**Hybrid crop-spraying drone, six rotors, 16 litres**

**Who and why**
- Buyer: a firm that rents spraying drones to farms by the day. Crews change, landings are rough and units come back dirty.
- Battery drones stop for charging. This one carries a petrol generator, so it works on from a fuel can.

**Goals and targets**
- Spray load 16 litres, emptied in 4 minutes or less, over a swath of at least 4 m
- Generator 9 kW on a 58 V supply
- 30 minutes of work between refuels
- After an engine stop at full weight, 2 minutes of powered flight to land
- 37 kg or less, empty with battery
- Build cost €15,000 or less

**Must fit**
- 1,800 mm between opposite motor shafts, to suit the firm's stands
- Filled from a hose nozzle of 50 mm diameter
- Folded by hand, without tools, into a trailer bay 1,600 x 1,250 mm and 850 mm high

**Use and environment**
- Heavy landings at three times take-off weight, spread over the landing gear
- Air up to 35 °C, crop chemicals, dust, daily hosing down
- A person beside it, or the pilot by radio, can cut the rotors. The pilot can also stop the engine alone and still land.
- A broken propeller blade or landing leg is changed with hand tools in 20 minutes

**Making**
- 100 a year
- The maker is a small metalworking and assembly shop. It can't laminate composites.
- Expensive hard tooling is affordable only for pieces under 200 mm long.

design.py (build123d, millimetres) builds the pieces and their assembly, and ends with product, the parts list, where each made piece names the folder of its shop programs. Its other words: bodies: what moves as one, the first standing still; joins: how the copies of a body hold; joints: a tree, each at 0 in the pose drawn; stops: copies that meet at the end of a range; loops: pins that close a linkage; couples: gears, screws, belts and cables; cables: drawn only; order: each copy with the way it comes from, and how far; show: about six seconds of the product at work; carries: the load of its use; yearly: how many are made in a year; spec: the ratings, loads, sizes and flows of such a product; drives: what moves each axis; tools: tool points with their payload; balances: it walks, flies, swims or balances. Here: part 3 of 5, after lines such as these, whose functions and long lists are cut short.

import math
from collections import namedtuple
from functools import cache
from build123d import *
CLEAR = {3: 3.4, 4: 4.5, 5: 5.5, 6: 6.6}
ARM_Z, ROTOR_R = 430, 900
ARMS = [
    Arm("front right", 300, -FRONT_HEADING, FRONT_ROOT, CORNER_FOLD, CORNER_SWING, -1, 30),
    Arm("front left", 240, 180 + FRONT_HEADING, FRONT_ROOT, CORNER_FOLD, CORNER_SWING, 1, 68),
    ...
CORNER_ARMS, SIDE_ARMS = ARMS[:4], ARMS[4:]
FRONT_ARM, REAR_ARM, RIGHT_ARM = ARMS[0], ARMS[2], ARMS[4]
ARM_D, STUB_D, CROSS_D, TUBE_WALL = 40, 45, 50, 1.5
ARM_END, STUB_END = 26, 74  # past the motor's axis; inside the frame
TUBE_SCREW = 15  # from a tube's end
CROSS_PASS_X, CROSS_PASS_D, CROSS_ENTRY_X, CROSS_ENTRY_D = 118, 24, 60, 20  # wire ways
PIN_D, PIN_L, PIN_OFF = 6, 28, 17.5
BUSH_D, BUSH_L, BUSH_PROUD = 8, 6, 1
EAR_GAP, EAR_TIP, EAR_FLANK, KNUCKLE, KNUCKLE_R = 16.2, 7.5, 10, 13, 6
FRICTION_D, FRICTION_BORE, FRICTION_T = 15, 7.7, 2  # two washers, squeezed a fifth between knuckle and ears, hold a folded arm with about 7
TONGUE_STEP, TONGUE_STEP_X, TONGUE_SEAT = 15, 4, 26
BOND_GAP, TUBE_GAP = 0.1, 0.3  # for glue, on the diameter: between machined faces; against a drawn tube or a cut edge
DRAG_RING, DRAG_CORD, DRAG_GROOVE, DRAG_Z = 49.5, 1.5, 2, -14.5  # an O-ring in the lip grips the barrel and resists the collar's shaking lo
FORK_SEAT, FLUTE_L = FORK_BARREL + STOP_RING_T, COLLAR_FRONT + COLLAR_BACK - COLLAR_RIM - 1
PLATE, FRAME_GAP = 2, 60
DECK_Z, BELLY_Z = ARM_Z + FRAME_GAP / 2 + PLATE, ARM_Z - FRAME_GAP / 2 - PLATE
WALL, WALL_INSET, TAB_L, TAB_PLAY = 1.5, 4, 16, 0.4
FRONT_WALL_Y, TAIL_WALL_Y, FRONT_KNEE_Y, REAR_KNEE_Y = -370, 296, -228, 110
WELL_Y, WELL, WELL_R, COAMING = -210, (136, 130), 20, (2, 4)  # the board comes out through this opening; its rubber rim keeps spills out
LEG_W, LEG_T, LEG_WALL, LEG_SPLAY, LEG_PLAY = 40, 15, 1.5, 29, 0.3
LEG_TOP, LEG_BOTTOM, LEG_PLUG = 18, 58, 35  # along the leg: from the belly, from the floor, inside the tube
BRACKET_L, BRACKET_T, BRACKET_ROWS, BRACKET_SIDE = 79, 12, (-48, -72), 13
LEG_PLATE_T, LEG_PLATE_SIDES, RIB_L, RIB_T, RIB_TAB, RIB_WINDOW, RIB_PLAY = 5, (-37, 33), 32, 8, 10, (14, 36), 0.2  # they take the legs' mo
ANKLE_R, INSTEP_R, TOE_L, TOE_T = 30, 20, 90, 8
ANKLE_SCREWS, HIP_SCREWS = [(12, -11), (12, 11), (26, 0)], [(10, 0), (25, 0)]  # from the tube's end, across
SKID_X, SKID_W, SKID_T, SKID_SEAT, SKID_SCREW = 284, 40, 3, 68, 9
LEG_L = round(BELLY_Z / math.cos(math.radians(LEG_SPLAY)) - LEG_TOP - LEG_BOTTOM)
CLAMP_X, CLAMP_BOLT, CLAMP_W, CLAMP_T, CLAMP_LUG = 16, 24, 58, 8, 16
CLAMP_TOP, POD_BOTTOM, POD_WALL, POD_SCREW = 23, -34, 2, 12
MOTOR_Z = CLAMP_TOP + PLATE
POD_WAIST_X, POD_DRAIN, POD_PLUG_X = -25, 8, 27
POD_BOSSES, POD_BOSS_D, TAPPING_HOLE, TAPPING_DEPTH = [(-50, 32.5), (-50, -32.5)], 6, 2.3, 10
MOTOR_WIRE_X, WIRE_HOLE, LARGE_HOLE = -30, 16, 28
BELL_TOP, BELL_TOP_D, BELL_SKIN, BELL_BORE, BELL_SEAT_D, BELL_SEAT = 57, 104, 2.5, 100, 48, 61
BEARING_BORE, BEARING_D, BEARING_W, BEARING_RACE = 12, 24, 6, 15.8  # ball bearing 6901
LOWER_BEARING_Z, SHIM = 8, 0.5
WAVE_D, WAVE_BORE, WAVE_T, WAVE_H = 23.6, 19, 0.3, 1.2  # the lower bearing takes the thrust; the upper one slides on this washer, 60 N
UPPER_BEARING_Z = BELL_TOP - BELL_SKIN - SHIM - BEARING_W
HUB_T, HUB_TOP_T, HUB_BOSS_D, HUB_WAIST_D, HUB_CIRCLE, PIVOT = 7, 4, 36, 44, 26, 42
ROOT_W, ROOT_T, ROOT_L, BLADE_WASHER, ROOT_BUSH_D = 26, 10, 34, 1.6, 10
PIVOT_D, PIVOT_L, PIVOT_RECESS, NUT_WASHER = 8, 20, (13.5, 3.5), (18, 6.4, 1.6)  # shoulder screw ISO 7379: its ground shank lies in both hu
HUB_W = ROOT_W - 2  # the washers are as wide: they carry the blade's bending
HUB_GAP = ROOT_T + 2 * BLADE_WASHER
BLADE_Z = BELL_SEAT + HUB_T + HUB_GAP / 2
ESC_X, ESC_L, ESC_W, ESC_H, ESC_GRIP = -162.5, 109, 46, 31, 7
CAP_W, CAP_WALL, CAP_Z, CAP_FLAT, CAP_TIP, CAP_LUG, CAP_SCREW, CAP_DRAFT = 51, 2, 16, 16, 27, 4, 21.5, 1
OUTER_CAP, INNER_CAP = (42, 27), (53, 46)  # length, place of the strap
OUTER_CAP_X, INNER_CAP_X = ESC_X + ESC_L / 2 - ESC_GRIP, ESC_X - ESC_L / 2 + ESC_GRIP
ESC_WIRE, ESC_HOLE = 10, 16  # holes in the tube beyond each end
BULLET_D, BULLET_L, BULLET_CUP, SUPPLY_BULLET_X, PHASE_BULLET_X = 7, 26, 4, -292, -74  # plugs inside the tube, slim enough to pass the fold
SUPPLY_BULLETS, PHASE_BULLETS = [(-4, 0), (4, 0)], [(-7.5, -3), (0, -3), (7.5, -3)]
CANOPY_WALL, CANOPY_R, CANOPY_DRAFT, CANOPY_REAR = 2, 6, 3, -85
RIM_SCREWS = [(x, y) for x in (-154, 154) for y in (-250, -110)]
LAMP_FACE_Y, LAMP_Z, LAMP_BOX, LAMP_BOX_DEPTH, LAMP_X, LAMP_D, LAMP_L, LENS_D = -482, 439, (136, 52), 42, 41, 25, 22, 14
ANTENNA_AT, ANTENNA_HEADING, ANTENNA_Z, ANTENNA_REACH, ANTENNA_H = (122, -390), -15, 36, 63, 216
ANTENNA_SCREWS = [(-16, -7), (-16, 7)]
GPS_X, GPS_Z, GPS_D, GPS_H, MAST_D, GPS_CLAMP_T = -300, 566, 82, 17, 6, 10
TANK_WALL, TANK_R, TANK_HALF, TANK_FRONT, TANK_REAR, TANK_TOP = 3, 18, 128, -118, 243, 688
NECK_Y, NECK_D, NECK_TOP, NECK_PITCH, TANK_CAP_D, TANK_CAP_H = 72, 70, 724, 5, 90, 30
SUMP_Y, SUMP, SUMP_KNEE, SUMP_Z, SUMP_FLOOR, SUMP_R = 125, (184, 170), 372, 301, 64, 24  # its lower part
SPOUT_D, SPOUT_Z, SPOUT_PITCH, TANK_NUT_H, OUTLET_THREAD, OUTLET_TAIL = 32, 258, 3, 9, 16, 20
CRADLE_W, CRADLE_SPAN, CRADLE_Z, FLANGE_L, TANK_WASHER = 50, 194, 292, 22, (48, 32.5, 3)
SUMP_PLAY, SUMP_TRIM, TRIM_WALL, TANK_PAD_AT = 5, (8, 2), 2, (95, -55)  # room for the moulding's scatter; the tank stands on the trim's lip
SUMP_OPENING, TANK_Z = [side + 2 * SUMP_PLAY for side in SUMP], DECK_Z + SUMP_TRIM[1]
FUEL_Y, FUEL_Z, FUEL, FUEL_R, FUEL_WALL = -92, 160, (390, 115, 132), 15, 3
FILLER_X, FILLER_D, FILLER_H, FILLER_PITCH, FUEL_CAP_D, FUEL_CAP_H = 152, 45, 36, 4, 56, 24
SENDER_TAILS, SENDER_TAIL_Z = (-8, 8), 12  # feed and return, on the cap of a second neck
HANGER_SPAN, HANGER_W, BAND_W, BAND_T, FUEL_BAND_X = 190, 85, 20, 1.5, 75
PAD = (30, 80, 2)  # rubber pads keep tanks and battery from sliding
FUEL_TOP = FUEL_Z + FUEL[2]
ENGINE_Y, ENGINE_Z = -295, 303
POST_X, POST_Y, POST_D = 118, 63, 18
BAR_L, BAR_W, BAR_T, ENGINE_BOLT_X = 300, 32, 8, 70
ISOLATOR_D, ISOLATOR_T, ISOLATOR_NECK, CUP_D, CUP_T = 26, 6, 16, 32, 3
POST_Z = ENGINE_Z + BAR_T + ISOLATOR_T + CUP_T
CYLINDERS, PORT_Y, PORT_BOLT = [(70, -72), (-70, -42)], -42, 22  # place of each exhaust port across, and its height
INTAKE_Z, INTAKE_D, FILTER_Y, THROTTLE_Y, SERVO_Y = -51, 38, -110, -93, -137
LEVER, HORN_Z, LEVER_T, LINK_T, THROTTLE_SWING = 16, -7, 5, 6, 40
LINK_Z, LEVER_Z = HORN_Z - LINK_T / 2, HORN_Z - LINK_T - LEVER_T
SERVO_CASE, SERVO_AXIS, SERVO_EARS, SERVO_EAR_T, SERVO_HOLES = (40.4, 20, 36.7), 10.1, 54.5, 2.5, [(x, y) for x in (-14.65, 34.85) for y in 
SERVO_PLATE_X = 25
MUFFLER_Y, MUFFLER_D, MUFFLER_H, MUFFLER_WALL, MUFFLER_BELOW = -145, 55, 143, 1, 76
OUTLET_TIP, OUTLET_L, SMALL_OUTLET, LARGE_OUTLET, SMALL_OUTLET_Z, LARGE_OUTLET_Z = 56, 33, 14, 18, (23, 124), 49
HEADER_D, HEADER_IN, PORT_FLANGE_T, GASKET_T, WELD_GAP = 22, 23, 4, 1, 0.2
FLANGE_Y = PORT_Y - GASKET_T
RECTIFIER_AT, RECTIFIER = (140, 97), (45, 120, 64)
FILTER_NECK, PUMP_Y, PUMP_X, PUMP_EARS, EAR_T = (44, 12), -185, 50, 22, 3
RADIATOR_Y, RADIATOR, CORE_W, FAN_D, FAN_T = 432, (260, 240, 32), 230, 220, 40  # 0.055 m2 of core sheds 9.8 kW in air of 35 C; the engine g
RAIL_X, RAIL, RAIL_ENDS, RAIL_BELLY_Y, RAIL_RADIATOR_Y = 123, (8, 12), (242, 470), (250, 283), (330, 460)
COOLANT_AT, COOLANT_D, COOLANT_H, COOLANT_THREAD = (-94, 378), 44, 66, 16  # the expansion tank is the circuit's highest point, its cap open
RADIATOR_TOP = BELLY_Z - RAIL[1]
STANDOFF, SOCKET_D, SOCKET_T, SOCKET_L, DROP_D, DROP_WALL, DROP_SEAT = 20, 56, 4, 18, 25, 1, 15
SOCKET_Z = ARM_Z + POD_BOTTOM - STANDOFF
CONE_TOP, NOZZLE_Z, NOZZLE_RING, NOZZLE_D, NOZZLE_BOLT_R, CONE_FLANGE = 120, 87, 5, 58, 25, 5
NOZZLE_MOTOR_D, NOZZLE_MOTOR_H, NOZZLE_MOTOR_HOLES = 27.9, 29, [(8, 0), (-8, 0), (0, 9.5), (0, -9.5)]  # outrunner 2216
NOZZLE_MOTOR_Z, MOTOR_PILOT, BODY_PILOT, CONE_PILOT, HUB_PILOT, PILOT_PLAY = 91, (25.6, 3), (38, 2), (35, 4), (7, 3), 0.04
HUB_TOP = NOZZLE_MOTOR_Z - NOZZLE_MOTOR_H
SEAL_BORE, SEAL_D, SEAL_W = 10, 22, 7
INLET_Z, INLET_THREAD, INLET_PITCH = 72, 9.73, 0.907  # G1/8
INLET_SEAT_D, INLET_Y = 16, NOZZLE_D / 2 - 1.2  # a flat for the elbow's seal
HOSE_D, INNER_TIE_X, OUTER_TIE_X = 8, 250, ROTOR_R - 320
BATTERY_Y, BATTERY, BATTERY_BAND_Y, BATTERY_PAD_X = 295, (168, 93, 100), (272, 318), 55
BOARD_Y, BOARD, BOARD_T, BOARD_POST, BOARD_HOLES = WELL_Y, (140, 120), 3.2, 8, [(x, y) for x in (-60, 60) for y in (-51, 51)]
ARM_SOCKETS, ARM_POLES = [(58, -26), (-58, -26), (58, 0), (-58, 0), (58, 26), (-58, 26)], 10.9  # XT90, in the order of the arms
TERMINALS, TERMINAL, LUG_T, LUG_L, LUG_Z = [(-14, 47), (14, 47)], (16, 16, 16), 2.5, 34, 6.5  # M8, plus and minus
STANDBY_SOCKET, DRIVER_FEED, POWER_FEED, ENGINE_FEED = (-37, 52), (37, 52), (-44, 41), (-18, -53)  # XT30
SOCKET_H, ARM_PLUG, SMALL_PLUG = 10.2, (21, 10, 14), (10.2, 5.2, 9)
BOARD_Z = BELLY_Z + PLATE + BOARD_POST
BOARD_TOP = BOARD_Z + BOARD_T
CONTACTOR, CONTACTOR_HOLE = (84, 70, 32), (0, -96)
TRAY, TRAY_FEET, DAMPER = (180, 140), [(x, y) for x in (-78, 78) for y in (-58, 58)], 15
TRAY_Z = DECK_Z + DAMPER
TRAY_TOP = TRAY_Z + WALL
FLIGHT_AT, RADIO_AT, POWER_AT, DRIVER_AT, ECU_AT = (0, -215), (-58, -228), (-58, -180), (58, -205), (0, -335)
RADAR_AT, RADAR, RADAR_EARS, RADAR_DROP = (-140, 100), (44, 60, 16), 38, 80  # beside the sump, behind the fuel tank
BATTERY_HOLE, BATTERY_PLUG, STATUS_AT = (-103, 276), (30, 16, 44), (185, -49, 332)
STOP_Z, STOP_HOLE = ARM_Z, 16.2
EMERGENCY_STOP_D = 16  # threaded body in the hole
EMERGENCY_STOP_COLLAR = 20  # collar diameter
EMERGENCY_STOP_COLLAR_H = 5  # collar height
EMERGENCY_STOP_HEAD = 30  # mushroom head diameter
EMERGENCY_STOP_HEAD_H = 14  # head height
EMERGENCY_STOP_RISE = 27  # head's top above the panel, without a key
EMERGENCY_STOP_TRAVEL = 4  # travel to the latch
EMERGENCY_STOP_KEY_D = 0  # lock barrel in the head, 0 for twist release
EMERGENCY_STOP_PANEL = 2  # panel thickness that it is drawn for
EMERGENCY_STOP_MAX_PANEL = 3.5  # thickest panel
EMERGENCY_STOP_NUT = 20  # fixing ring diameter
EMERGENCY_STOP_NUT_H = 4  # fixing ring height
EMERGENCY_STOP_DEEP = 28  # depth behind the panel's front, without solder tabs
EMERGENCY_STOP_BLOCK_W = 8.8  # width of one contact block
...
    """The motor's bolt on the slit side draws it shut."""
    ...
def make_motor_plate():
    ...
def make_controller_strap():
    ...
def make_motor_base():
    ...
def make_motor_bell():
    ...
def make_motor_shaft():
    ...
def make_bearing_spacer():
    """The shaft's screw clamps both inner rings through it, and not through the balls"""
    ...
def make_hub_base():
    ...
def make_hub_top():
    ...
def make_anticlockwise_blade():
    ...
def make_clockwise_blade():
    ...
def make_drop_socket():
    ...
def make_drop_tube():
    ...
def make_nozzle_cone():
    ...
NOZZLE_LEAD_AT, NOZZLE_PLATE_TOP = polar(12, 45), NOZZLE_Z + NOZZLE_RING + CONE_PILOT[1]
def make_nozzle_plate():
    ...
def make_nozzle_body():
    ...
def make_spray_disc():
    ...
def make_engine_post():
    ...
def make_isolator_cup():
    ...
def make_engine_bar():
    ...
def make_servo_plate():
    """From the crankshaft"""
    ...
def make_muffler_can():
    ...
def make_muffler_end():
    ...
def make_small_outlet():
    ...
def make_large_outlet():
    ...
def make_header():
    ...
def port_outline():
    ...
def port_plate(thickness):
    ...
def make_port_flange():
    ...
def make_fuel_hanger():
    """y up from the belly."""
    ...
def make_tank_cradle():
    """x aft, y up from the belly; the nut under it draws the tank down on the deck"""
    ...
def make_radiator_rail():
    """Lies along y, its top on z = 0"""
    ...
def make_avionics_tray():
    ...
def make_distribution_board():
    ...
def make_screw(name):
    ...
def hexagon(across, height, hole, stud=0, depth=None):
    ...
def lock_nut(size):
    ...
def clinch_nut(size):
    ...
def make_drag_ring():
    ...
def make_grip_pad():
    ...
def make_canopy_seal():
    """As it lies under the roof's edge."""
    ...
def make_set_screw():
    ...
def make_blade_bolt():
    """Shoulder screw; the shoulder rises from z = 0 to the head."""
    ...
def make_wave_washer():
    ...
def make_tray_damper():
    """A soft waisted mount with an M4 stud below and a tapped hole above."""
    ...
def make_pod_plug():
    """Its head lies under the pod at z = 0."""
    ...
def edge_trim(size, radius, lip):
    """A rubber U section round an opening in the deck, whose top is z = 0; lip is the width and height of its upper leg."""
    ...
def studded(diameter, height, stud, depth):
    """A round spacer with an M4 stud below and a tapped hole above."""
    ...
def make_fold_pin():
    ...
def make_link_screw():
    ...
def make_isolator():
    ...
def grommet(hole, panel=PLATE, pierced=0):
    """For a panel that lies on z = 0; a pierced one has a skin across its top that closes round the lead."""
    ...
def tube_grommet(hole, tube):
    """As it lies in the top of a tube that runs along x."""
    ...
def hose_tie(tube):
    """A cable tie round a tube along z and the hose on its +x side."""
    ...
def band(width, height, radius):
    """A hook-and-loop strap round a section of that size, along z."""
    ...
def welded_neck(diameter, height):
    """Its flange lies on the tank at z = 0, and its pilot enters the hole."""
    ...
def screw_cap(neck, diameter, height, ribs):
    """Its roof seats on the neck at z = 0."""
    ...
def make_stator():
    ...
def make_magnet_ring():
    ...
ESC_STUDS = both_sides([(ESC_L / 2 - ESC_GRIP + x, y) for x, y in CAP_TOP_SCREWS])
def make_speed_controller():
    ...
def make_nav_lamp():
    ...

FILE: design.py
def make_engine():
    """Crankcase, cylinders, throttle body and the generator's stator."""
    across = Rot(0, 90, 0)
    with BuildPart() as engine:
        turn([(0, -136), (30, -136), (38, -130), (38, -122), (52, -116), (52, -9), (30, -9), (30, 18), (62, 18), (62, 56), (0, 56)])
        with BuildSketch():
            RectangleRounded(2 * ENGINE_BOLT_X + 22, 2 * POST_Y + 22, 11)
        extrude(amount=-9)
        with Locations((0, 0, -112)):
            with PolarLocations(52, 6, 30):
                Cylinder(6, 103, align=UP)
        for x, z in CYLINDERS:
            side = math.copysign(1, x)
            for middle, radius, length in ((70, 35, 84), (119, 39, 14), (132, 8, 14), (146, 11, 20)):  # jacket, head, spark plug, its cap
                with Locations(Pos(side * middle, 0, z) * across):
                    Cylinder(radius, length)
            with Locations((side * 100, 0, z)):
                Cylinder(5, 58, align=DOWN)
            extrude(Pos(x, PORT_Y, z) * UPRIGHT * port_outline(), 30, dir=(0, 1, 0))
            with Locations(Pos(x, PORT_Y, z) * UPRIGHT):
                bore(HEADER_D - 2, 16)
                with Locations((0, PORT_BOLT), (0, -PORT_BOLT)):
                    bore(6, 15)
        with Locations(Pos(0, -45, INTAKE_Z) * UPRIGHT):
            Cylinder(INTAKE_D / 2, 77, align=UP)
        with Locations((0, THROTTLE_Y, LEVER_Z - 0.5)):
            Cylinder(6, 30, align=DOWN)
            bore(6.1, 26)
        with Locations((0, 0, 56)):
            bore(20.1, 64)
        with GridLocations(2 * ENGINE_BOLT_X, 2 * POST_Y, 2, 2):
            bore(6, 9)
    return engine.part


def make_generator_rotor():
    with BuildPart() as rotor:
        turn([(0, -7), (10, -7), (10, 56.5), (16, 56.5), (16, 67), (63, 67), (63, 17), (75, 17), (75, 67), (71, 71), (14, 71), (14, 74), (0, 74)])
        with Locations((0, 0, 71)):
            with PolarLocations(43, 8):
                bore(24, 4)
    return rotor.part


def make_air_filter():
    neck, length = FILTER_NECK
    with BuildPart() as cleaner:
        with Locations((0, 0, length)):
            Cylinder(28, 92 - length, align=UP)
        fillet(cleaner.edges().filter_by(GeomType.CIRCLE), 4)
        Cylinder(neck / 2, length, align=UP)
        with Locations(FLIP):
            bore(INTAKE_D - 1, length)
    return cleaner.part


def make_filter_clip():
    neck = FILTER_NECK[0]
    with BuildPart() as clip:
        add(ring(neck + 1.4, neck, 9, -4.5))
        with Locations((0, -neck / 2 - 4.3)):
            Box(18, 8, 9)
    return clip.part


def lever(z, shaft, low, high):
    with BuildPart() as piece:
        with BuildSketch(Plane.XY.offset(z)):
            SlotCenterPoint((LEVER / 2, 0), (LEVER, 0), 9)
            holes([(LEVER, 0)], 3)
        extrude(amount=LEVER_T)
        with Locations((0, 0, low)):
            Cylinder(shaft / 2, high - low, align=UP)
    return piece.part


SERVO_Z = BAR_T + PLATE  # the ears lie on the servo plate; the servo hangs with its output down


def make_servo():
    middle, bottom = SERVO_CASE[0] / 2 - SERVO_AXIS, SERVO_Z + SERVO_EAR_T - 10
    with BuildPart() as servo:
        with Locations((middle, 0, bottom)):
            Box(*SERVO_CASE, align=UP)
        with BuildSketch(Plane.XY.offset(SERVO_Z)):
            with Locations((middle, 0)):
                RectangleRounded(SERVO_EARS, SERVO_CASE[1], 1.6)
            holes(SERVO_HOLES, CLEAR[3])
        extrude(amount=SERVO_EAR_T)
        with Locations((0, 0, bottom)):
            Cylinder(6.5, 1.6, align=DOWN)
        with Locations(Pos(0, 0, bottom - 1.6) * FLIP):
            bore(6, 8)
    return servo.part


def make_throttle_link():
    length = THROTTLE_Y - SERVO_Y
    with BuildPart() as link:
        Cylinder(1.5, length, rotation=(90, 0, 0))
        with Locations((0, length / 2), (0, -length / 2)):
            Cylinder(4.5, 5.8)
            Cylinder(2.03, 5.8, mode=Mode.SUBTRACT)
    return link.part


def make_nozzle_motor_base():
    """Outrunner 2216 on its mounting face."""
    foot, stack = MOTOR_PILOT[0] / 2, NOZZLE_MOTOR_H - 4
    with BuildPart() as base:
        turn([(2.3, 0), (foot, 0), (foot, 3.5), (4.4, 3.5), (4.4, 5), (11, 5), (11, stack), (2.3, stack)])
        with Locations(*[(x, y, 3.5) for x, y in NOZZLE_MOTOR_HOLES]):
            bore(3, 3.5)
    return base.part


def make_nozzle_motor_bell():
    """A key in the shaft's rear end holds it while the disc is screwed on."""
    top, rim, pilot = NOZZLE_MOTOR_H, NOZZLE_MOTOR_D / 2, HUB_PILOT[0] / 2
    with BuildPart() as bell:
        turn([(0, 1), (2.25, 1), (2.25, top - 3.8), (4, top - 3.8), (4, top - 2.5), (11.3, top - 2.5), (11.3, 4), (rim, 4), (rim, top - 1), (6, top - 1), (6, top),
              (pilot, top), (pilot, top + HUB_PILOT[1]), (3, top + HUB_PILOT[1]), (3, top + 14), (0, top + 14)])
        with BuildSketch(Plane.XY.offset(1)):
            RegularPolygon(1.25, 6, major_radius=False)
        extrude(amount=3, mode=Mode.SUBTRACT)
    return bell.part


def make_inlet_elbow():
    """Its stud points to -z, the hose leaves along +x."""
    with BuildPart() as elbow:
        add(hexagon(13, 5, 5.6))
        Cylinder(INLET_THREAD / 2, 6, align=DOWN)
        with Locations((0, 0, 5)):
            Cylinder(6.5, 16, align=UP)
        with Locations(facing((0, 0, 15), (1, 0, 0))):
            Cylinder(7.5, 23.5, align=UP)
        with Locations((0, 0, 15)):
            bore(5.6, 21)
        with Locations(facing((23.5, 0, 15), (1, 0, 0))):
            bore(8.1, 25)
    return elbow.part


# ================================================================ bought: boxes, sensors and fluid parts
def box_unit(size, radius=3, studs=(), fins=0, plugs=0):
    """A housing that stands on z = 0, with tapped holes in that face, ribs on the far one, and sockets along its +y side."""
    with BuildPart() as unit:
        with BuildSketch():
            RectangleRounded(*size[:2], radius)
        extrude(amount=size[2])
        chamfer(unit.faces().sort_by(Axis.Z)[-1].edges(), 1)
        if fins:
            with Locations((0, 0, size[2])):
                with GridLocations(size[0] / (fins + 1), 1, fins, 1):
                    Box(size[0] / (fins + 1) / 2, size[1], size[2] / 3, align=DOWN, mode=Mode.SUBTRACT)
        if plugs:
            with Locations((0, size[1] / 2, size[2] / 2)):
                with GridLocations(size[0] / (plugs + 1), 1, plugs, 1):
                    Box(size[0] / (plugs + 1) - 2, 4, 5, mode=Mode.SUBTRACT)
        for x, y in studs:
            with Locations(Pos(x, y) * FLIP):
                bore(4, 8)
    return unit.part


def make_rectifier():
    """Hangs from z = 0 with its fins outboard, in the rotors' wash."""
    with BuildPart() as unit:
        add(box_unit(RECTIFIER, 3, RECTIFIER_STUDS))
        with Locations((RECTIFIER[0] / 2, 0, RECTIFIER[2] / 2 + 5)):
            with GridLocations(1, 7, 1, 15):
                Box(36, 4, RECTIFIER[2] - 10, mode=Mode.SUBTRACT)
    return unit.part


def make_contactor():
    """Its output leads leave through a gland that lines the belly's hole."""
    with BuildPart() as unit:
        add(box_unit(CONTACTOR, 4, CONTACTOR_STUDS, 9))
        with Locations((CONTACTOR_HOLE[0], FUEL_Y - CONTACTOR_HOLE[1])):
            Cylinder(LARGE_HOLE / 2 - 0.3, PLATE + 0.5, align=DOWN)
    return unit.part


RADIATOR_STUDS, FILLER_BOSS = [(x, y - RADIATOR_Y) for x, y in RADIATOR_SCREWS], (COOLANT_AT[0], COOLANT_AT[1] - RADIATOR_Y)


def make_radiator():
    """Its top is z = 0; the fan and its guard lie in the shroud below. The core's fins"""
    width, length, core = RADIATOR
    with BuildPart() as radiator:
        with BuildSketch():
            RectangleRounded(width, length, 4)
            with GridLocations(1, 9.5, 1, 24):
                Rectangle(CORE_W, 7, mode=Mode.SUBTRACT)
            with Locations(FILLER_BOSS):
                Circle(14)
        extrude(amount=-core)
        with BuildSketch(Plane.XY.offset(-core)):
            RectangleRounded(CORE_W + 6, length, 4)
            Circle(FAN_D / 2, mode=Mode.SUBTRACT)
        extrude(amount=-3)
        add(ring(FAN_D + 6, FAN_D, FAN_T, -core - FAN_T))
        with Locations((0, 0, -core - FAN_T)):
            Cylinder(42, FAN_T - 4, align=UP)
            with PolarLocations(FAN_D / 4, 8):
                Box(FAN_D / 2 + 2, 4, 4, align=UP)
            with Locations((0, 0, FAN_T / 2)):
                with PolarLocations(74, 7):
                    Box(68, 44, 2, rotation=(25, 0, 0))
        for diameter in range(104, FAN_D, 20):
            add(ring(diameter + 2, diameter - 2, 2, -core - FAN_T))
        with Locations(*RADIATOR_STUDS):
            bore(4, 10)
        with Locations(FILLER_BOSS):
            bore(COOLANT_THREAD, 12)
    return radiator.part


def make_coolant_tank():
    """Screws into the radiator at z = 0; its pressure cap is on top."""
    radius, stud = COOLANT_D / 2, COOLANT_THREAD / 2
    with BuildPart() as tank:
        turn([(0, -10), (stud, -10), (stud, 0), (12, 0), (12, 4), (radius, 10), (radius, COOLANT_H - 4), (radius - 4, COOLANT_H), (13, COOLANT_H), (13, COOLANT_H + 3),
              (18, COOLANT_H + 3), (18, COOLANT_H + 12), (0, COOLANT_H + 12)])
    return tank.part


def ears(width, reach):
    """A unit's foot on z = 0, with a screw hole at each end."""
    with BuildSketch() as foot:
        RectangleRounded(width, 2 * reach + 12, 5)
        holes([(0, reach), (0, -reach)], CLEAR[4])
    return foot.sketch


def make_small_pump():
    with BuildPart() as pump:
        extrude(ears(12, PUMP_EARS), EAR_T)
        Box(40, 24, 16, align=UP)
        with Locations((0, 0, 26)):
            Cylinder(17, 56, rotation=(0, 90, 0))
    return pump.part


def make_radar():
    with BuildPart() as radar:
        add(box_unit(RADAR, 6))
        extrude(ears(16, RADAR_EARS), EAR_T)
    return radar.part


def make_emergency_stop_body():
    with BuildPart() as body:
        Cylinder(EMERGENCY_STOP_COLLAR / 2, EMERGENCY_STOP_COLLAR_H, align=(Align.CENTER, Align.CENTER, Align.MIN))
        fillet(body.edges().group_by(Axis.Z)[-1], 1.2)
        Cylinder(EMERGENCY_STOP_D / 2, EMERGENCY_STOP_MAX_PANEL + EMERGENCY_STOP_NUT_H + 2, rotation=(180, 0, 0), align=(Align.CENTER, Align.CENTER, Align.MIN))
        with Locations((0, 0, EMERGENCY_STOP_COLLAR_H)):
            Cylinder(0.41 * EMERGENCY_STOP_D + 0.15, 2 * EMERGENCY_STOP_TRAVEL + 2, mode=Mode.SUBTRACT)  # the head's stem slides here
    return body.part


def make_emergency_stop_head():
    with BuildPart() as head:
        with Locations((0, 0, EMERGENCY_STOP_RISE - EMERGENCY_STOP_HEAD_H / 2)):
            Cylinder(EMERGENCY_STOP_HEAD / 2, EMERGENCY_STOP_HEAD_H)
        fillet(head.edges().group_by(Axis.Z)[-1], 0.5 * EMERGENCY_STOP_HEAD_H)
        fillet(head.edges().group_by(Axis.Z)[0], 1.5)
        with Locations((0, 0, EMERGENCY_STOP_COLLAR_H - 0.8)):
            Cylinder(0.41 * EMERGENCY_STOP_D, EMERGENCY_STOP_RISE - EMERGENCY_STOP_COLLAR_H - 2, align=(Align.CENTER, Align.CENTER, Align.MIN))
        if EMERGENCY_STOP_KEY_D:
            with Locations((0, 0, EMERGENCY_STOP_RISE - 1)):
                Cylinder(EMERGENCY_STOP_KEY_D / 2, 5, align=(Align.CENTER, Align.CENTER, Align.MIN))
            with Locations((0, 0, EMERGENCY_STOP_RISE + 4)):
                Box(2, 0.55 * EMERGENCY_STOP_KEY_D, 6, mode=Mode.SUBTRACT)  # keyway
        else:
            with BuildSketch(Plane.XY.offset(EMERGENCY_STOP_RISE)):  # arrows that show the way to turn
                for a in (0, 120, 240):
                    SlotArc(CenterArc((0, 0), 0.19 * EMERGENCY_STOP_HEAD, a, 60), 0.035 * EMERGENCY_STOP_HEAD)
                    with Locations(Location((0.19 * EMERGENCY_STOP_HEAD * math.cos(math.radians(a)), 0.19 * EMERGENCY_STOP_HEAD * math.sin(math.radians(a)), 0), (0, 0, a + 30))):
                        RegularPolygon(0.07 * EMERGENCY_STOP_HEAD, 3)
            extrude(amount=-0.7, mode=Mode.SUBTRACT)
    return head.part

def make_emergency_stop_nut():
    with BuildPart() as nut:
        with Locations((0, 0, -EMERGENCY_STOP_PANEL - EMERGENCY_STOP_NUT_H / 2)):
            Cylinder(EMERGENCY_STOP_NUT / 2, EMERGENCY_STOP_NUT_H)
            with PolarLocations(EMERGENCY_STOP_NUT / 2, 12):
                Cylinder(0.05 * EMERGENCY_STOP_NUT, EMERGENCY_STOP_NUT_H, mode=Mode.SUBTRACT)
            Cylinder(EMERGENCY_STOP_D / 2, EMERGENCY_STOP_NUT_H, mode=Mode.SUBTRACT)
    return nut.part


def make_emergency_stop_contacts():
    top = -EMERGENCY_STOP_MAX_PANEL - EMERGENCY_STOP_NUT_H - 2
    with BuildPart() as contacts:
        with Locations((0, 0, top - 3)):
            Box(EMERGENCY_STOP_COLLAR, EMERGENCY_STOP_COLLAR, 6)  # coupling on the body's end
        fillet(contacts.edges().filter_by(Axis.Z), 2)
        with Locations((0, 0, (top - 6 - EMERGENCY_STOP_DEEP) / 2)):
            with GridLocations(EMERGENCY_STOP_BLOCK_W, 0, EMERGENCY_STOP_BLOCKS, 1):
                Box(EMERGENCY_STOP_BLOCK_W - 0.3, EMERGENCY_STOP_BLOCK_L, EMERGENCY_STOP_DEEP + top - 6)
        if EMERGENCY_STOP_SCREW:
            with GridLocations(EMERGENCY_STOP_BLOCK_W, EMERGENCY_STOP_BLOCK_L, EMERGENCY_STOP_BLOCKS, 2):
                with Locations((0, 0, 8 - EMERGENCY_STOP_DEEP)):
                    Box(4.5, 12, 4.5, mode=Mode.SUBTRACT)  # the wire goes in at the block's end
            with GridLocations(EMERGENCY_STOP_BLOCK_W, EMERGENCY_STOP_BLOCK_L - 10, EMERGENCY_STOP_BLOCKS, 2):
                with Locations((0, 0, -EMERGENCY_STOP_DEEP)):
                    Cylinder(EMERGENCY_STOP_SCREW / 2 + 0.5, 6, mode=Mode.SUBTRACT)
                with Locations((0, 0, 2.2 - EMERGENCY_STOP_DEEP)):
                    Cylinder(EMERGENCY_STOP_SCREW / 2, 2.4)  # terminal screw, sunk
                with Locations((0, 0, 1 - EMERGENCY_STOP_DEEP)):
                    Box(EMERGENCY_STOP_SCREW, 1, 1.6, mode=Mode.SUBTRACT)
        else:
            with Locations((0, 0, -EMERGENCY_STOP_DEEP - EMERGENCY_STOP_TERM_L / 2)):
                with GridLocations(EMERGENCY_STOP_BLOCK_W, EMERGENCY_STOP_BLOCK_L - 1.6 * EMERGENCY_STOP_TERM_W, EMERGENCY_STOP_BLOCKS, 2):
                    Box(EMERGENCY_STOP_TERM_W, EMERGENCY_STOP_TERM_T, EMERGENCY_STOP_TERM_L)
    return contacts.part


def make_terminal():
    with BuildPart() as terminal:
        Box(*TERMINAL, align=UP)
        with Locations((0, 0, TERMINAL[2])):
            bore(8, 12)
    return terminal.part


def make_cable_lug():
    """Its barrel points to +y."""
    with BuildPart() as lug:
        with BuildSketch():
            SlotCenterPoint((0, 5), (0, 10), 17)
            holes([(0, 0)], 8.4)
        extrude(amount=LUG_T)
        with Locations(facing((0, LUG_L, LUG_Z), (0, 1, 0))):
            Cylinder(6, LUG_L - 14, align=DOWN)
    return lug.part


def make_spray_pump():
    """Its foot lies on z = 0; the head is at -x."""
    with BuildPart() as pump:
        add(box_unit((50, 50, 9), 4, SPRAY_PUMP_STUDS))
        with Locations((15, 0, 32)):
            Cylinder(24, 80, rotation=(0, 90, 0))
        with Locations((-45, 0, 32)):
            Box(40, 56, 56)
        with Locations(facing((-45, 28, 32), (0, 1, 0))):
            Cylinder(5, 12, align=UP)
        with Locations(facing((-65, 0, 32), (-1, 0, 0))):
            bore(12, 12)
    return pump.part


def make_flow_meter():
    """Plugs into the pump at z = 0; its tee feeds both nozzles."""
    with BuildPart() as meter:
        turn([(0, -12), (6, -12), (6, 0), (9, 0), (9, 6), (16, 6), (16, 28), (7, 28), (7, 46), (0, 46)])
        with Locations((0, 0, 44)):
            Cylinder(7, 40, rotation=(90, 0, 0))
    return meter.part


def make_outlet_cap():
    """Strainer cap; its seal seats on the spout's end at z = 0."""
    with BuildPart() as cap:
        turn([(SPOUT_D / 2, OUTLET_THREAD), (21, OUTLET_THREAD), (21, -3), (7, -8), (7, -OUTLET_TAIL), (4, -OUTLET_TAIL), (4, 0), (SPOUT_D / 2, 0)])
    return cap.part


def make_fuel_sender():
    """A cap with feed and return tails toward -y; its dip tube carries the level probe and ends in a strainer just over the floor."""
    floor = FUEL_WALL + 3 - FUEL[2] - FILLER_H
    with BuildPart() as sender:
        add(screw_cap(FILLER_D, FUEL_CAP_D, FUEL_CAP_H, 10))
        turn([(0, floor), (12, floor), (12, floor + 22), (5, floor + 26), (5, 4), (16, 4), (16, 2 * SENDER_TAIL_Z - 5), (0, 2 * SENDER_TAIL_Z - 5)])
        with Locations(*[facing((x, 0, SENDER_TAIL_Z), (0, -1, 0)) for x in SENDER_TAILS]):
            Cylinder(3, FUEL_CAP_D / 2, align=UP)
    return sender.part


def inline_part(diameter, length, waist):
    """A valve or plug that hangs in a hose or lead, along z."""
    with BuildPart() as piece:
        turn([(0, 0), (waist / 2, 0), (diameter / 2, 0.08 * length), (diameter / 2, 0.38 * length), (waist / 2, 0.42 * length), (waist / 2, 0.55 * length),
              (diameter / 2, 0.6 * length), (diameter / 2, 0.9 * length), (waist / 2, length), (0, length)])
    return piece.part


def keyed_plug(size):
    """Two corners are cut off, so that it enters one way only."""
    with BuildPart() as plug:
        Box(*size, align=UP)
        chamfer(plug.edges().filter_by(Axis.Z).group_by(Axis.X)[-1], size[1] / 3)
    return plug.part


def make_antenna():
    """x out of its bracket, from the SMA socket."""
    with BuildPart() as antenna:
        with Locations((ANTENNA_REACH, 0, 0)):
            add(revolve(outline([(0, -7), (7, -7), (7.5, 20), (6.5, 100), (4, 140), (2.5, ANTENNA_H - 2), (0, ANTENNA_H)], Plane.XZ), Axis.Z, mode=Mode.PRIVATE))
        with Locations(facing((0, 0, 0), (1, 0, 0))):
            Cylinder(5, ANTENNA_REACH, align=UP)
            Cylinder(3, 8, align=DOWN)
    return antenna.part


def make_gps_puck():
    with BuildPart() as puck:
        Cylinder(GPS_D / 2, GPS_H, align=UP)
        fillet(puck.edges().filter_by(GeomType.CIRCLE), 7)
        with Locations(FLIP):
            bore(MAST_D + BOND_GAP, 8)
    return puck.part


def lens(diameter, dome):
    with BuildPart() as piece:
        turn([(0, -LAMP_L), (diameter / 2, -LAMP_L), (diameter / 2, 0), (diameter / 2 - 2, 0), (diameter / 4, 0.7 * dome), (0, dome)])
    return piece.part


# ================================================================ assembly
FOLDS = [along_arm(arm, -arm.fold) for arm in ARMS]
CLAMPS = [along_arm(arm, x) for arm in ARMS for x in (CLAMP_X, -CLAMP_X)]
STRAP_X = (OUTER_CAP_X + OUTER_CAP[1], INNER_CAP_X - INNER_CAP[1])
POD_SCREWS = [(x, y) for x in (CLAMP_X, -CLAMP_X) for y in (POD_SCREW, -POD_SCREW)]
MUFFLERS = [on_engine(x, MUFFLER_Y, z - MUFFLER_BELOW) for x, z in CYLINDERS]
INLET = Location(Plane((0, INLET_Y, INLET_Z), (0, 0, 1), (0, 1, 0)))
SPRAY_PUMP = Location(Plane((0, SPRAY_PUMP_Y, SPRAY_PUMP_Z), (1, 0, 0), (0, 1, 0)))
FLOW_METER = SPRAY_PUMP * Pos(-65, 0, 32) * Rot(0, -90, 0) * Rot(0, 0, 90)
VALVE_AT, VALVE_WAY, VALVE_L, HOSE_GRIP = (-87, 30, 284), (0.42, 0, -0.91), 38, 14  # in the hose, from the nozzle's axis outward
SERVICE_AT, SERVICE_WAY, SERVICE_L = (38, 0, 386), (0.9, 0, 0.44), 56  # on a branch of the disc motor's leads
BATTERY_PLUG_AT, STOP_BUTTON = (*BATTERY_HOLE, DECK_Z + 20), Location(Plane((0, TAIL_WALL_Y + WALL / 2, STOP_Z), (0, 0, 1), (0, 1, 0)))
INNER_TUBE = {arm: STUB_D if arm in CORNER_ARMS else CROSS_D for arm in ARMS}


def outboard(arm, point, origin=True):
    """A point or direction beside a nozzle, the same on both sides of the aircraft."""
    side = 1 if arm is RIGHT_ARM else -1
    return side * (ROTOR_R * origin + point[0]), point[1], point[2]


def blade_places(arms, z=0):
    return [on_rotor(arm, z=BLADE_Z + z) * Rot(0, 0, angle) * Pos(PIVOT, 0) for arm in arms for angle in (0, 180)]


def copies(piece, places):
    return [place * piece for place in places]


def screws(name, places):
    return copies(make_screw(name), places)


def at(points, z, turned=Rot(0, 0, 0), centre=(0, 0)):
    return [Pos(centre[0] + x, centre[1] + y, z) * turned for x, y in points]


if __name__ == "__main__":
    floor, mirrored = BELLY_Z + PLATE, (Rot(0, 0, 0), Rot(0, 180, 0))
    motors = [on_arm(arm, z=MOTOR_Z) for arm in ARMS]
    rotors = [on_rotor(arm) for arm in ARMS]
    nozzles = [on_nozzle(arm) for arm in SIDE_ARMS]
    bearings = [motor * Pos(0, 0, z) for motor in motors for z in (LOWER_BEARING_Z, UPPER_BEARING_Z)]
    lamp_box = Pos(0, LAMP_FACE_Y, LAMP_Z) * UPRIGHT
    gps_clamp = Pos(GPS_X, 0, ARM_Z) * OUTWARD
    assembly = Compound(children=[
        Pos(0, 0, BELLY_Z) * make_belly_plate(),  # Belly plate-1
        Pos(0, 0, DECK_Z - PLATE) * make_deck_plate(),  # Deck plate-1
        Pos(0, 0, ARM_Z) * make_front_wall(),  # Front wall-1
        Pos(0, 0, ARM_Z) * make_tail_wall(),  # Tail wall-1
        *copies(make_front_side_wall(), [Pos(0, 0, ARM_Z) * side for side in mirrored]),  # Front side wall
        *copies(make_rear_side_wall(), [Pos(0, 0, ARM_Z) * side for side in mirrored]),  # Rear side wall
        *copies(make_corner_bulkhead(), CORNER_BULKHEADS),  # Corner bulkhead
        *copies(make_side_bulkhead(), SIDE_BULKHEADS),  # Side bulkhead
        *copies(grommet(LARGE_HOLE), at(HARNESS_HOLES + [BATTERY_HOLE], BELLY_Z) + at([BATTERY_HOLE], DECK_Z - PLATE)),  # Large grommet
        *copies(grommet(WIRE_HOLE), [on_arm(arm, MOTOR_WIRE_X, 0, CLAMP_TOP) for arm in ARMS] + at(PUMP_HOLES, BELLY_Z)),  # Small grommet
        *copies(clinch_nut(3), at(BOARD_HOLES, BELLY_Z, FLIP, (0, BOARD_Y)) + at(DECK_NUTS, DECK_Z - PLATE, FLIP)),  # Clinch nut
        *copies(clinch_nut(4), at(TRAY_FEET, DECK_Z - PLATE, FLIP, (0, WELL_Y))),  # Damper nut
        *copies(clinch_nut(4), at(PUMP_SCREWS + RADAR_SCREWS, floor)),  # Belly nut
        Pos(0, SUMP_Y, DECK_Z) * edge_trim(SUMP_OPENING, SUMP_R + SUMP_PLAY, SUMP_TRIM),  # Sump trim-1
        Pos(0, WELL_Y, DECK_Z) * edge_trim(WELL, WELL_R, COAMING),  # Well trim-1
        *copies(hexagon(10, FRAME_GAP, 6, 12, 16), at(POSTS, floor)),  # Engine pillar
        *copies(hexagon(7, FRAME_GAP, 4, 10, 10), at(PILLARS, floor)),  # Hanger pillar
        STOP_BUTTON * make_emergency_stop_body(),  # Stop button-1
        STOP_BUTTON * make_emergency_stop_head(),  # Stop head-1
        STOP_BUTTON * Pos(0, 0, EMERGENCY_STOP_PANEL - WALL) * make_emergency_stop_nut(),  # Stop nut-1
        STOP_BUTTON * make_emergency_stop_contacts(),  # Stop contacts-1
        *screws("Plate screw", at(PINCH_SCREWS + PLAIN_SCREWS, BELLY_Z, FLIP) + at(PLAIN_SCREWS + CLOCK_SCREWS, DECK_Z) + at(RAIL_SCREWS, floor)),  # Plate screw
        *screws("Pinch screw", at(PINCH_SCREWS, DECK_Z)),  # Pinch screw
        *copies(make_front_stub(), [along_arm(arm, -arm.root - STUB_END) for arm in ARMS[:2]]),  # Front stub
        *copies(make_rear_stub(), [along_arm(arm, -arm.root - STUB_END) for arm in ARMS[2:4]]),  # Rear stub
        Pos(0, 0, ARM_Z) * OUTWARD * make_cross_tube(),  # Cross tube-1
        *copies(tube_grommet(CROSS_PASS_D, CROSS_D), [Pos(x, 0, ARM_Z) * Rot(angle, 0, 0) for angle in (90, -90) for x in (CROSS_PASS_X, -CROSS_PASS_X)]),  # Pass grommet
        *copies(tube_grommet(CROSS_ENTRY_D, CROSS_D), [Pos(x, 0, ARM_Z) * UPRIGHT for x in (CROSS_ENTRY_X, -CROSS_ENTRY_X)]),  # Entry grommet

        *copies(make_leg_bracket(), LEGS),  # Leg bracket
        *copies(make_leg(), [on_leg(leg, LEG_TOP) for leg in LEGS]),  # Leg
        *copies(make_foot(), [on_foot(leg) for leg in LEGS]),  # Foot
        *copies(make_skid(), [Pos(0, 0, TOE_T + SKID_T / 2) * side for side in mirrored]),  # Skid
        *screws("Leg screw", [leg * leg_face(LEG_TOP + z, y, LEG_T / 2) for leg in LEGS for z, y in HIP_SCREWS + [(LEG_L - z, y) for z, y in ANKLE_SCREWS]]),  # Leg screw
        *screws("Leg screw", [on_foot(leg, way * SKID_SCREW - SKID_SEAT, TOE_T + SKID_T) for leg in LEGS for way in (1, -1)]),  # Leg screw
        *copies(make_leg_plate(), [Pos(0, 0, floor + LEG_PLATE_T / 2) * side for side in mirrored]),  # Leg plate
        *copies(make_leg_rib(), [rib * UPRIGHT for rib in RIBS]),  # Leg rib
        *screws("Bracket screw", at(LEG_SCREWS, BELLY_Z - BRACKET_T, FLIP)),  # Bracket screw

        *copies(make_corner_fork(), FOLDS[:4]),  # Corner fork
        *copies(make_side_fork(), FOLDS[4:]),  # Side fork
        *copies(make_collar(), FOLDS),  # Collar
        *copies(make_stop_ring(), [fold * Pos(0, 0, -FORK_SEAT) for fold in FOLDS]),  # Stop ring
        *copies(make_tongue(), FOLDS),  # Tongue
        *copies(make_drag_ring(), [fold * Pos(0, 0, DRAG_Z) for fold in FOLDS]),  # Collar O-ring
        *copies(ring(BUSH_D, PIN_D + 0.04, BUSH_L), [on_arm(arm, -arm.fold, PIN_OFF, z) for arm in ARMS for z in (KNUCKLE / 2 + BUSH_PROUD - BUSH_L, -KNUCKLE / 2 - BUSH_PROUD)]),  # Fold bush
        *copies(ring(FRICTION_D, FRICTION_BORE, FRICTION_T), [on_arm(arm, -arm.fold, PIN_OFF, z) for arm in ARMS for z in (KNUCKLE / 2, -KNUCKLE / 2 - FRICTION_T)]),  # Friction washer
        *copies(make_fold_pin(), [on_arm(arm, -arm.fold, PIN_OFF, -PIN_L / 2) for arm in ARMS]),  # Fold pin
        *screws("Tube screw", [fold * p for arm, fold in zip(ARMS, FOLDS) for p in tube_screws(INNER_TUBE[arm], -FORK_SEAT - TUBE_SCREW) + tube_screws(ARM_D, TONGUE_SEAT + TUBE_SCREW)]),  # Tube screw
        *copies(make_corner_arm_tube(), [along_arm(arm, 0) for arm in CORNER_ARMS]),  # Corner arm tube
        *copies(make_side_arm_tube(), [along_arm(arm, 0) for arm in SIDE_ARMS]),  # Side arm tube
        *copies(tube_grommet(ESC_HOLE, ARM_D), [on_arm(arm, x) for arm in ARMS for x in ESC_HOLES]),  # Arm grommet
        *copies(inline_part(BULLET_D, BULLET_L, BULLET_D - 1), [on_arm(arm, SUPPLY_BULLET_X, *p) * OUTWARD for arm in ARMS for p in SUPPLY_BULLETS]),  # Bullet plug
        *copies(inline_part(BULLET_D, BULLET_L, BULLET_D - 1), [on_arm(arm, PHASE_BULLET_X, *p) * OUTWARD for arm in ARMS for p in PHASE_BULLETS]),  # Bullet plug

        *copies(make_speed_controller(), [on_arm(arm, ESC_X, 0, ARM_D / 2) for arm in ARMS]),  # Speed controller
        *copies(make_outer_cap(), [on_arm(arm, OUTER_CAP_X) for arm in ARMS]),  # Outer cap
        *copies(make_inner_cap(), [on_arm(arm, INNER_CAP_X) * Rot(0, 0, 180) for arm in ARMS]),  # Inner cap
        *copies(make_controller_strap(), [along_arm(arm, x) for arm in ARMS for x in STRAP_X]),  # Controller strap
        *screws("Strap screw", [on_arm(arm, x, y, CAP_Z + CAP_LUG) for arm in ARMS for x in STRAP_X for y in (CAP_SCREW, -CAP_SCREW)]),  # Strap screw
        *screws("Cap screw", [on_arm(arm, ESC_X + x, y, ARM_D / 2 + ESC_H + CAP_WALL) for arm in ARMS for x, y in ESC_STUDS]),  # Cap screw

        *copies(make_motor_clamp(), CLAMPS),  # Motor clamp
        *copies(make_set_screw(), [on_arm(arm, CLAMP_X, 0, POD_BOTTOM + POD_WALL) * FLIP for arm in ARMS]),  # Set screw
        *copies(make_motor_plate(), [on_arm(arm, z=CLAMP_TOP) for arm in ARMS]),  # Motor plate
        *screws("Motor bolt", [on_arm(arm, x, y, -CLAMP_LUG) * FLIP for arm in ARMS for x in (CLAMP_X, -CLAMP_X) for y in (CLAMP_BOLT, -CLAMP_BOLT)]),  # Motor bolt
        *copies(make_pod(), [on_arm(arm) for arm in ARMS]),  # Pod
        *copies(make_nav_lamp(), [on_arm(arm) for arm in ARMS]),  # Navigation lamp
        *copies(make_pod_plug(), [on_arm(arm, POD_PLUG_X, 0, POD_BOTTOM) for arm in ARMS]),  # Pod plug
        *screws("Pod tail screw", [on_arm(arm, x, y, MOTOR_Z) for arm in ARMS for x, y in POD_BOSSES]),  # Pod tail screw
        *screws("Pod screw", [on_arm(arm, x, y, POD_BOTTOM - STANDOFF * (arm in SIDE_ARMS) - SOCKET_T * (arm in SIDE_ARMS)) * FLIP for arm in ARMS for x, y in POD_SCREWS]),  # Pod screw

        *copies(make_motor_base(), motors),  # Motor base
        *copies(make_stator(), motors),  # Stator
        *copies(ring(BEARING_D, BEARING_RACE + 0.6, BEARING_W), bearings),  # Bearing outer ring
        *copies(ring(BEARING_RACE, BEARING_BORE, BEARING_W), bearings),  # Bearing inner ring
        *copies(make_wave_washer(), [motor * Pos(0, 0, UPPER_BEARING_Z - WAVE_H) for motor in motors]),  # Wave washer
        *copies(make_bearing_spacer(), [on_rotor(arm, z=LOWER_BEARING_Z + BEARING_W) for arm in ARMS]),  # Bearing spacer
        *copies(make_magnet_ring(), rotors),  # Magnet ring
        *copies(make_motor_bell(), rotors),  # Motor bell
        *copies(make_motor_shaft(), rotors),  # Motor shaft
        *copies(ring(15.5, BEARING_BORE + 0.1, SHIM), [on_rotor(arm, z=UPPER_BEARING_Z + BEARING_W) for arm in ARMS]),  # Shim
        *copies(ring(15, 5.3, 1), [on_rotor(arm, z=LOWER_BEARING_Z - 1) for arm in ARMS]),  # Shaft washer
        *screws("Shaft screw", [on_rotor(arm, z=LOWER_BEARING_Z - 1) * FLIP for arm in ARMS]),  # Shaft screw
        *copies(make_hub_base(), [on_rotor(arm, z=BELL_SEAT) for arm in ARMS]),  # Hub base
        *copies(make_hub_top(), [on_rotor(arm, z=BLADE_Z + HUB_GAP / 2) for arm in ARMS]),  # Hub top
        *screws("Hub screw", [on_rotor(arm, *polar(HUB_CIRCLE / 2, 45 + 90 * k), BLADE_Z + HUB_GAP / 2 + HUB_TOP_T) for arm in ARMS for k in range(4)]),  # Hub screw
        *copies(make_blade_bolt(), [place * FLIP for place in blade_places(ARMS, PIVOT_L + PIVOT_RECESS[1] - HUB_GAP / 2 - HUB_T)]),  # Blade bolt
        *copies(ring(*NUT_WASHER), blade_places(ARMS, HUB_GAP / 2 + HUB_TOP_T)),  # Nut washer
        *copies(lock_nut(6), blade_places(ARMS, HUB_GAP / 2 + HUB_TOP_T + NUT_WASHER[2])),  # Blade nut
        *copies(ring(HUB_W, PIVOT_D + 0.4, BLADE_WASHER), [place * Pos(0, 0, z) for place in blade_places(ARMS) for z in (-HUB_GAP / 2, ROOT_T / 2)]),  # Blade washer
        *copies(ring(ROOT_BUSH_D, PIVOT_D + 0.02, ROOT_T), blade_places(ARMS, -ROOT_T / 2)),  # Blade bush
        *copies(make_anticlockwise_blade(), blade_places([arm for arm in ARMS if arm.spin > 0])),  # Anticlockwise blade
        *copies(make_clockwise_blade(), blade_places([arm for arm in ARMS if arm.spin < 0])),  # Clockwise blade

        *copies(studded(8, STANDOFF, 8, 9), [on_arm(arm, x, y, POD_BOTTOM) * FLIP for arm in SIDE_ARMS for x, y in POD_SCREWS]),  # Nozzle standoff
        *copies(make_drop_socket(), nozzles),  # Drop socket
        *copies(grommet(WIRE_HOLE, SOCKET_T, 4), [on_nozzle(arm, z=SOCKET_Z - SOCKET_T) for arm in SIDE_ARMS]),  # Socket grommet
        *copies(make_drop_tube(), [on_nozzle(arm, z=CONE_TOP - DROP_SEAT) for arm in SIDE_ARMS]),  # Drop tube
        *copies(make_nozzle_cone(), nozzles),  # Nozzle cone
        *copies(make_nozzle_plate(), nozzles),  # Nozzle plate
        *copies(make_nozzle_body(), nozzles),  # Nozzle body
        *copies(make_nozzle_motor_base(), [on_nozzle(arm, z=NOZZLE_MOTOR_Z) * FLIP for arm in SIDE_ARMS]),  # Nozzle motor
        *copies(make_nozzle_motor_bell(), [on_nozzle(arm, z=NOZZLE_MOTOR_Z) * FLIP for arm in SIDE_ARMS]),  # Nozzle motor bell
        *copies(ring(SEAL_D, SEAL_BORE, SEAL_W), [on_nozzle(arm, z=HUB_TOP - 1 - SEAL_W) for arm in SIDE_ARMS]),  # Nozzle seal
        *copies(make_spray_disc(), nozzles),  # Spray disc
        *screws("Nozzle motor screw", [on_nozzle(arm, x, y, NOZZLE_PLATE_TOP) for arm in SIDE_ARMS for x, y in NOZZLE_MOTOR_HOLES]),  # Nozzle motor screw
        *screws("Nozzle screw", [on_nozzle(arm, *polar(NOZZLE_BOLT_R, 30 + 120 * k), NOZZLE_Z + NOZZLE_RING + CONE_FLANGE) for arm in SIDE_ARMS for k in range(3)]),  # Nozzle screw
        *copies(make_inlet_elbow(), [nozzle * INLET for nozzle in nozzles]),  # Inlet elbow
        *copies(inline_part(16, VALVE_L, 11), [facing(outboard(arm, VALVE_AT), outboard(arm, VALVE_WAY, False)) for arm in SIDE_ARMS]),  # Anti-drip valve
        *copies(inline_part(12, SERVICE_L, 8), [facing(outboard(arm, SERVICE_AT), outboard(arm, SERVICE_WAY, False)) for arm in SIDE_ARMS]),  # Service plug
        *copies(hose_tie(CROSS_D), [Pos(x, 0, ARM_Z) * OUTWARD for x in (INNER_TIE_X, -INNER_TIE_X)]),  # Inner hose tie
        *copies(hose_tie(ARM_D), [Pos(x, 0, ARM_Z) * OUTWARD for x in (OUTER_TIE_X, -OUTER_TIE_X)]),  # Outer hose tie

        *copies(make_engine_post(), at(POSTS, POST_Z)),  # Engine post
        *screws("Post screw", at(POSTS, DECK_Z)),  # Post screw
        *copies(make_isolator_cup(), at(POSTS, POST_Z - CUP_T) + at(POSTS, ENGINE_Z - ISOLATOR_T - CUP_T)),  # Isolator cup
        *copies(make_isolator(), at(POSTS, ENGINE_Z + BAR_T) + at(POSTS, ENGINE_Z, FLIP)),  # Isolator
        *screws("Isolator bolt", at(POSTS, ENGINE_Z - ISOLATOR_T - CUP_T, FLIP)),  # Isolator bolt
        *copies(make_engine_bar(), [on_engine(y=y) for y in (-POST_Y, POST_Y)]),  # Engine bar
        *screws("Engine bolt", [on_engine(x, y, BAR_T) for y in (-POST_Y, POST_Y) for x in (ENGINE_BOLT_X, -ENGINE_BOLT_X)]),  # Engine bolt
        on_engine() * make_engine(),  # Engine-1
        on_engine() * make_generator_rotor(),  # Generator rotor-1
        on_engine(y=THROTTLE_Y) * lever(LEVER_Z, 6, LEVER_Z - 26, LEVER_Z + 1),  # Throttle lever-1
        on_engine(y=FILTER_Y, z=INTAKE_Z) * UPRIGHT * make_air_filter(),  # Air filter-1
        on_engine(y=FILTER_Y - FILTER_NECK[1] / 2, z=INTAKE_Z) * UPRIGHT * make_filter_clip(),  # Filter clip-1
        on_engine(z=BAR_T) * make_servo_plate(),  # Servo plate-1
        on_engine(y=SERVO_Y) * make_servo(),  # Throttle servo-1
        *screws("Servo screw", [on_engine(x, SERVO_Y + y, SERVO_Z + SERVO_EAR_T) for x, y in SERVO_HOLES]),  # Servo screw
        *copies(lock_nut(3), [on_engine(x, SERVO_Y + y, BAR_T) * FLIP for x, y in SERVO_HOLES]),  # Servo nut
        on_engine(y=SERVO_Y) * lever(HORN_Z, 5.9, HORN_Z + 1, 8.5),  # Servo horn-1
        on_engine(LEVER, (THROTTLE_Y + SERVO_Y) / 2, LINK_Z) * make_throttle_link(),  # Throttle link-1
        *copies(make_link_screw(), [on_engine(LEVER, SERVO_Y, HORN_Z) * FLIP, on_engine(LEVER, THROTTLE_Y, LEVER_Z + LEVER_T)]),  # Link screw
        *copies(make_muffler_can(), MUFFLERS),  # Muffler can
        *copies(make_muffler_end(), [muffler * Pos(0, 0, z) for muffler in MUFFLERS for z in (-MUFFLER_WALL, MUFFLER_H)]),  # Muffler end
        *copies(make_small_outlet(), [muffler * Pos(0, OUTLET_L - OUTLET_TIP, z) * UPRIGHT for muffler in MUFFLERS for z in SMALL_OUTLET_Z]),  # Small outlet
        *copies(make_large_outlet(), [muffler * Pos(0, OUTLET_L - OUTLET_TIP, LARGE_OUTLET_Z) * UPRIGHT for muffler in MUFFLERS]),  # Large outlet
        *copies(make_header(), [on_engine(x, FLANGE_Y - PORT_FLANGE_T / 2, z) * UPRIGHT for x, z in CYLINDERS]),  # Header
        *copies(make_port_flange(), [on_engine(x, FLANGE_Y, z) * UPRIGHT for x, z in CYLINDERS]),  # Port flange

        *copies(port_plate(GASKET_T), [on_engine(x, PORT_Y, z) * UPRIGHT for x, z in CYLINDERS]),  # Exhaust gasket
        *screws("Muffler bolt", [on_engine(x, FLANGE_Y - PORT_FLANGE_T, z + way * PORT_BOLT) * UPRIGHT for x, z in CYLINDERS for way in (1, -1)]),  # Muffler bolt
        *copies(make_radiator_rail(), at(both_sides([(RAIL_X, 0)]), BELLY_Z)),  # Radiator rail
        Pos(0, RADIATOR_Y, RADIATOR_TOP) * make_radiator(),  # Radiator-1
        *screws("Bracket screw", at(RADIATOR_SCREWS, BELLY_Z)),  # Bracket screw
        Pos(*COOLANT_AT, RADIATOR_TOP) * make_coolant_tank(),  # Coolant tank-1
        Pos(*RECTIFIER_AT, BELLY_Z) * FLIP * make_rectifier(),  # Rectifier-1
        Pos(0, FUEL_Y, BELLY_Z) * FLIP * make_contactor(),  # Main contactor-1
        Pos(*SMALL_PUMPS[0], BELLY_Z) * FLIP * make_small_pump(),  # Coolant pump-1
        Pos(*SMALL_PUMPS[1], BELLY_Z) * FLIP * make_small_pump(),  # Fuel pump-1
        *screws("Unit screw", at(UNIT_SCREWS, floor) + at(PUMP_SCREWS, BELLY_Z - EAR_T, FLIP)),  # Unit screw
        *screws("Unit screw", [on_engine(x, -POST_Y, BAR_T + PLATE) for x in (SERVO_PLATE_X, -SERVO_PLATE_X)]),  # Unit screw
        *screws("Unit screw", [SPRAY_PUMP * Pos(x, y, -PLATE) * FLIP for x, y in SPRAY_PUMP_STUDS]),  # Unit screw
        *screws("Unit screw", at(PILLARS, DECK_Z) + at(RADAR_SCREWS, BELLY_Z - RADAR_DROP - EAR_T, FLIP)),  # Unit screw

        Pos(0, FUEL_Y, BELLY_Z) * UPRIGHT * make_fuel_hanger(),  # Fuel hanger-1
        Pos(0, FUEL_Y, FUEL_Z) * make_fuel_tank(),  # Fuel tank-1
        Pos(FILLER_X, FUEL_Y, FUEL_TOP + FILLER_H) * screw_cap(FILLER_D, FUEL_CAP_D, FUEL_CAP_H, 10),  # Fuel cap-1
        *copies(welded_neck(FILLER_D, FILLER_H), [Pos(0, FUEL_Y, FUEL_Z) * neck for neck in FUEL_NECKS]),  # Fuel neck
        Pos(-FILLER_X, FUEL_Y, FUEL_TOP + FILLER_H) * make_fuel_sender(),  # Fuel sender-1
        *copies(band(FUEL[1], FUEL[2] + PAD[2] + WALL, FUEL_R), [Pos(x, FUEL_Y, FUEL_Z + (FUEL[2] + PAD[2] + WALL) / 2) * OUTWARD for x in (FUEL_BAND_X, -FUEL_BAND_X)]),  # Fuel strap
        *copies(make_grip_pad(), at(both_sides([(FUEL_BAND_X, FUEL_Y)]), FUEL_TOP) + at(both_sides([(BATTERY_PAD_X, BATTERY_Y)]) + both_sides([TANK_PAD_AT]), DECK_Z)),  # Grip pad
        Pos(0, SUMP_Y, BELLY_Z) * OUTWARD * make_tank_cradle(),  # Tank cradle-1
        *screws("Hanger screw", at(HANGER_SCREWS + CRADLE_SCREWS, floor)),  # Hanger screw
        *copies(lock_nut(4), at(PILLARS + HANGER_SCREWS, BELLY_Z - WALL, FLIP) + at(CRADLE_SCREWS, BELLY_Z - PLATE, FLIP)),  # Lock nut
        Location() * make_spray_tank(),  # Spray tank-1
        SPRAY_NECK * welded_neck(NECK_D, NECK_TOP - TANK_TOP),  # Tank neck-1
        SPRAY_SPOUT * welded_neck(SPOUT_D, SUMP_Z - SPOUT_Z),  # Tank spout-1
        Pos(0, NECK_Y, NECK_TOP) * screw_cap(NECK_D, TANK_CAP_D, TANK_CAP_H, 16),  # Tank cap-1
        Pos(0, 0, DECK_Z) * make_canopy_seal(),  # Canopy seal-1
        Pos(0, SUMP_Y, CRADLE_Z - PLATE / 2) * FLIP * ring(*TANK_WASHER),  # Tank washer-1
        Pos(0, SUMP_Y, CRADLE_Z - PLATE / 2 - TANK_WASHER[2]) * FLIP * hexagon(46, TANK_NUT_H, SPOUT_D),  # Tank nut-1
        Pos(0, SUMP_Y, SPOUT_Z) * make_outlet_cap(),  # Outlet cap-1
        SPRAY_PUMP * make_spray_pump(),  # Spray pump-1
        FLOW_METER * make_flow_meter(),  # Flow meter-1

        *copies(hexagon(5.5, BOARD_POST, 3, 6, 6), at(BOARD_HOLES, floor, centre=(0, BOARD_Y))),  # Board standoff
        Pos(0, BOARD_Y, BOARD_Z) * make_distribution_board(),  # Distribution board-1
        *copies(make_terminal(), at(TERMINALS, BOARD_TOP, centre=(0, BOARD_Y))),  # Board terminal
        *copies(make_cable_lug(), at(TERMINALS, BOARD_TOP + TERMINAL[2], centre=(0, BOARD_Y))),  # Cable lug
        *screws("Terminal screw", at(TERMINALS, BOARD_TOP + TERMINAL[2] + LUG_T, centre=(0, BOARD_Y))),  # Terminal screw
        *copies(keyed_plug(ARM_PLUG), at(ARM_SOCKETS, BOARD_TOP + SOCKET_H, Rot(0, 0, 90), (0, BOARD_Y))),  # Arm plug
        *copies(keyed_plug(SMALL_PLUG), at([STANDBY_SOCKET, DRIVER_FEED, POWER_FEED, ENGINE_FEED], BOARD_TOP + SOCKET_H, centre=(0, BOARD_Y))),  # Small plug
        *screws("Small screw", at(BOARD_HOLES, BOARD_TOP, centre=(0, BOARD_Y)) + at(RIM_SCREWS, DECK_Z + CANOPY_WALL)),  # Small screw
        *screws("Small screw", [antenna * Pos(x, y, PLATE) for antenna in ANTENNAS for x, y in ANTENNA_SCREWS]),  # Small screw
        Pos(0, BATTERY_Y, DECK_Z + PAD[2]) * box_unit(BATTERY, 5),  # Battery-1
        *copies(band(BATTERY[0], BATTERY[2] + PAD[2] + PLATE, 0.5), [Pos(0, y, DECK_Z + (BATTERY[2] + PAD[2] - PLATE) / 2) * UPRIGHT for y in BATTERY_BAND_Y]),  # Battery strap
        Pos(BATTERY_PLUG_AT) * box_unit(BATTERY_PLUG, 4),  # Battery plug-1
        *copies(make_tray_damper(), at(TRAY_FEET, DECK_Z, centre=(0, WELL_Y))),  # Tray damper
        Pos(0, WELL_Y, TRAY_Z) * make_avionics_tray(),  # Avionics tray-1
        *screws("Tray screw", at(TRAY_FEET, TRAY_TOP, centre=(0, WELL_Y))),  # Tray screw
        Pos(*FLIGHT_AT, TRAY_TOP) * box_unit((54, 72, 18), 4, plugs=6),  # Flight controller-1
        Pos(*RADIO_AT, TRAY_TOP) * box_unit((40, 50, 15), 3, plugs=2),  # Radio-1
        Pos(*POWER_AT, TRAY_TOP) * box_unit((36, 26, 14), 3, fins=5),  # Power module-1
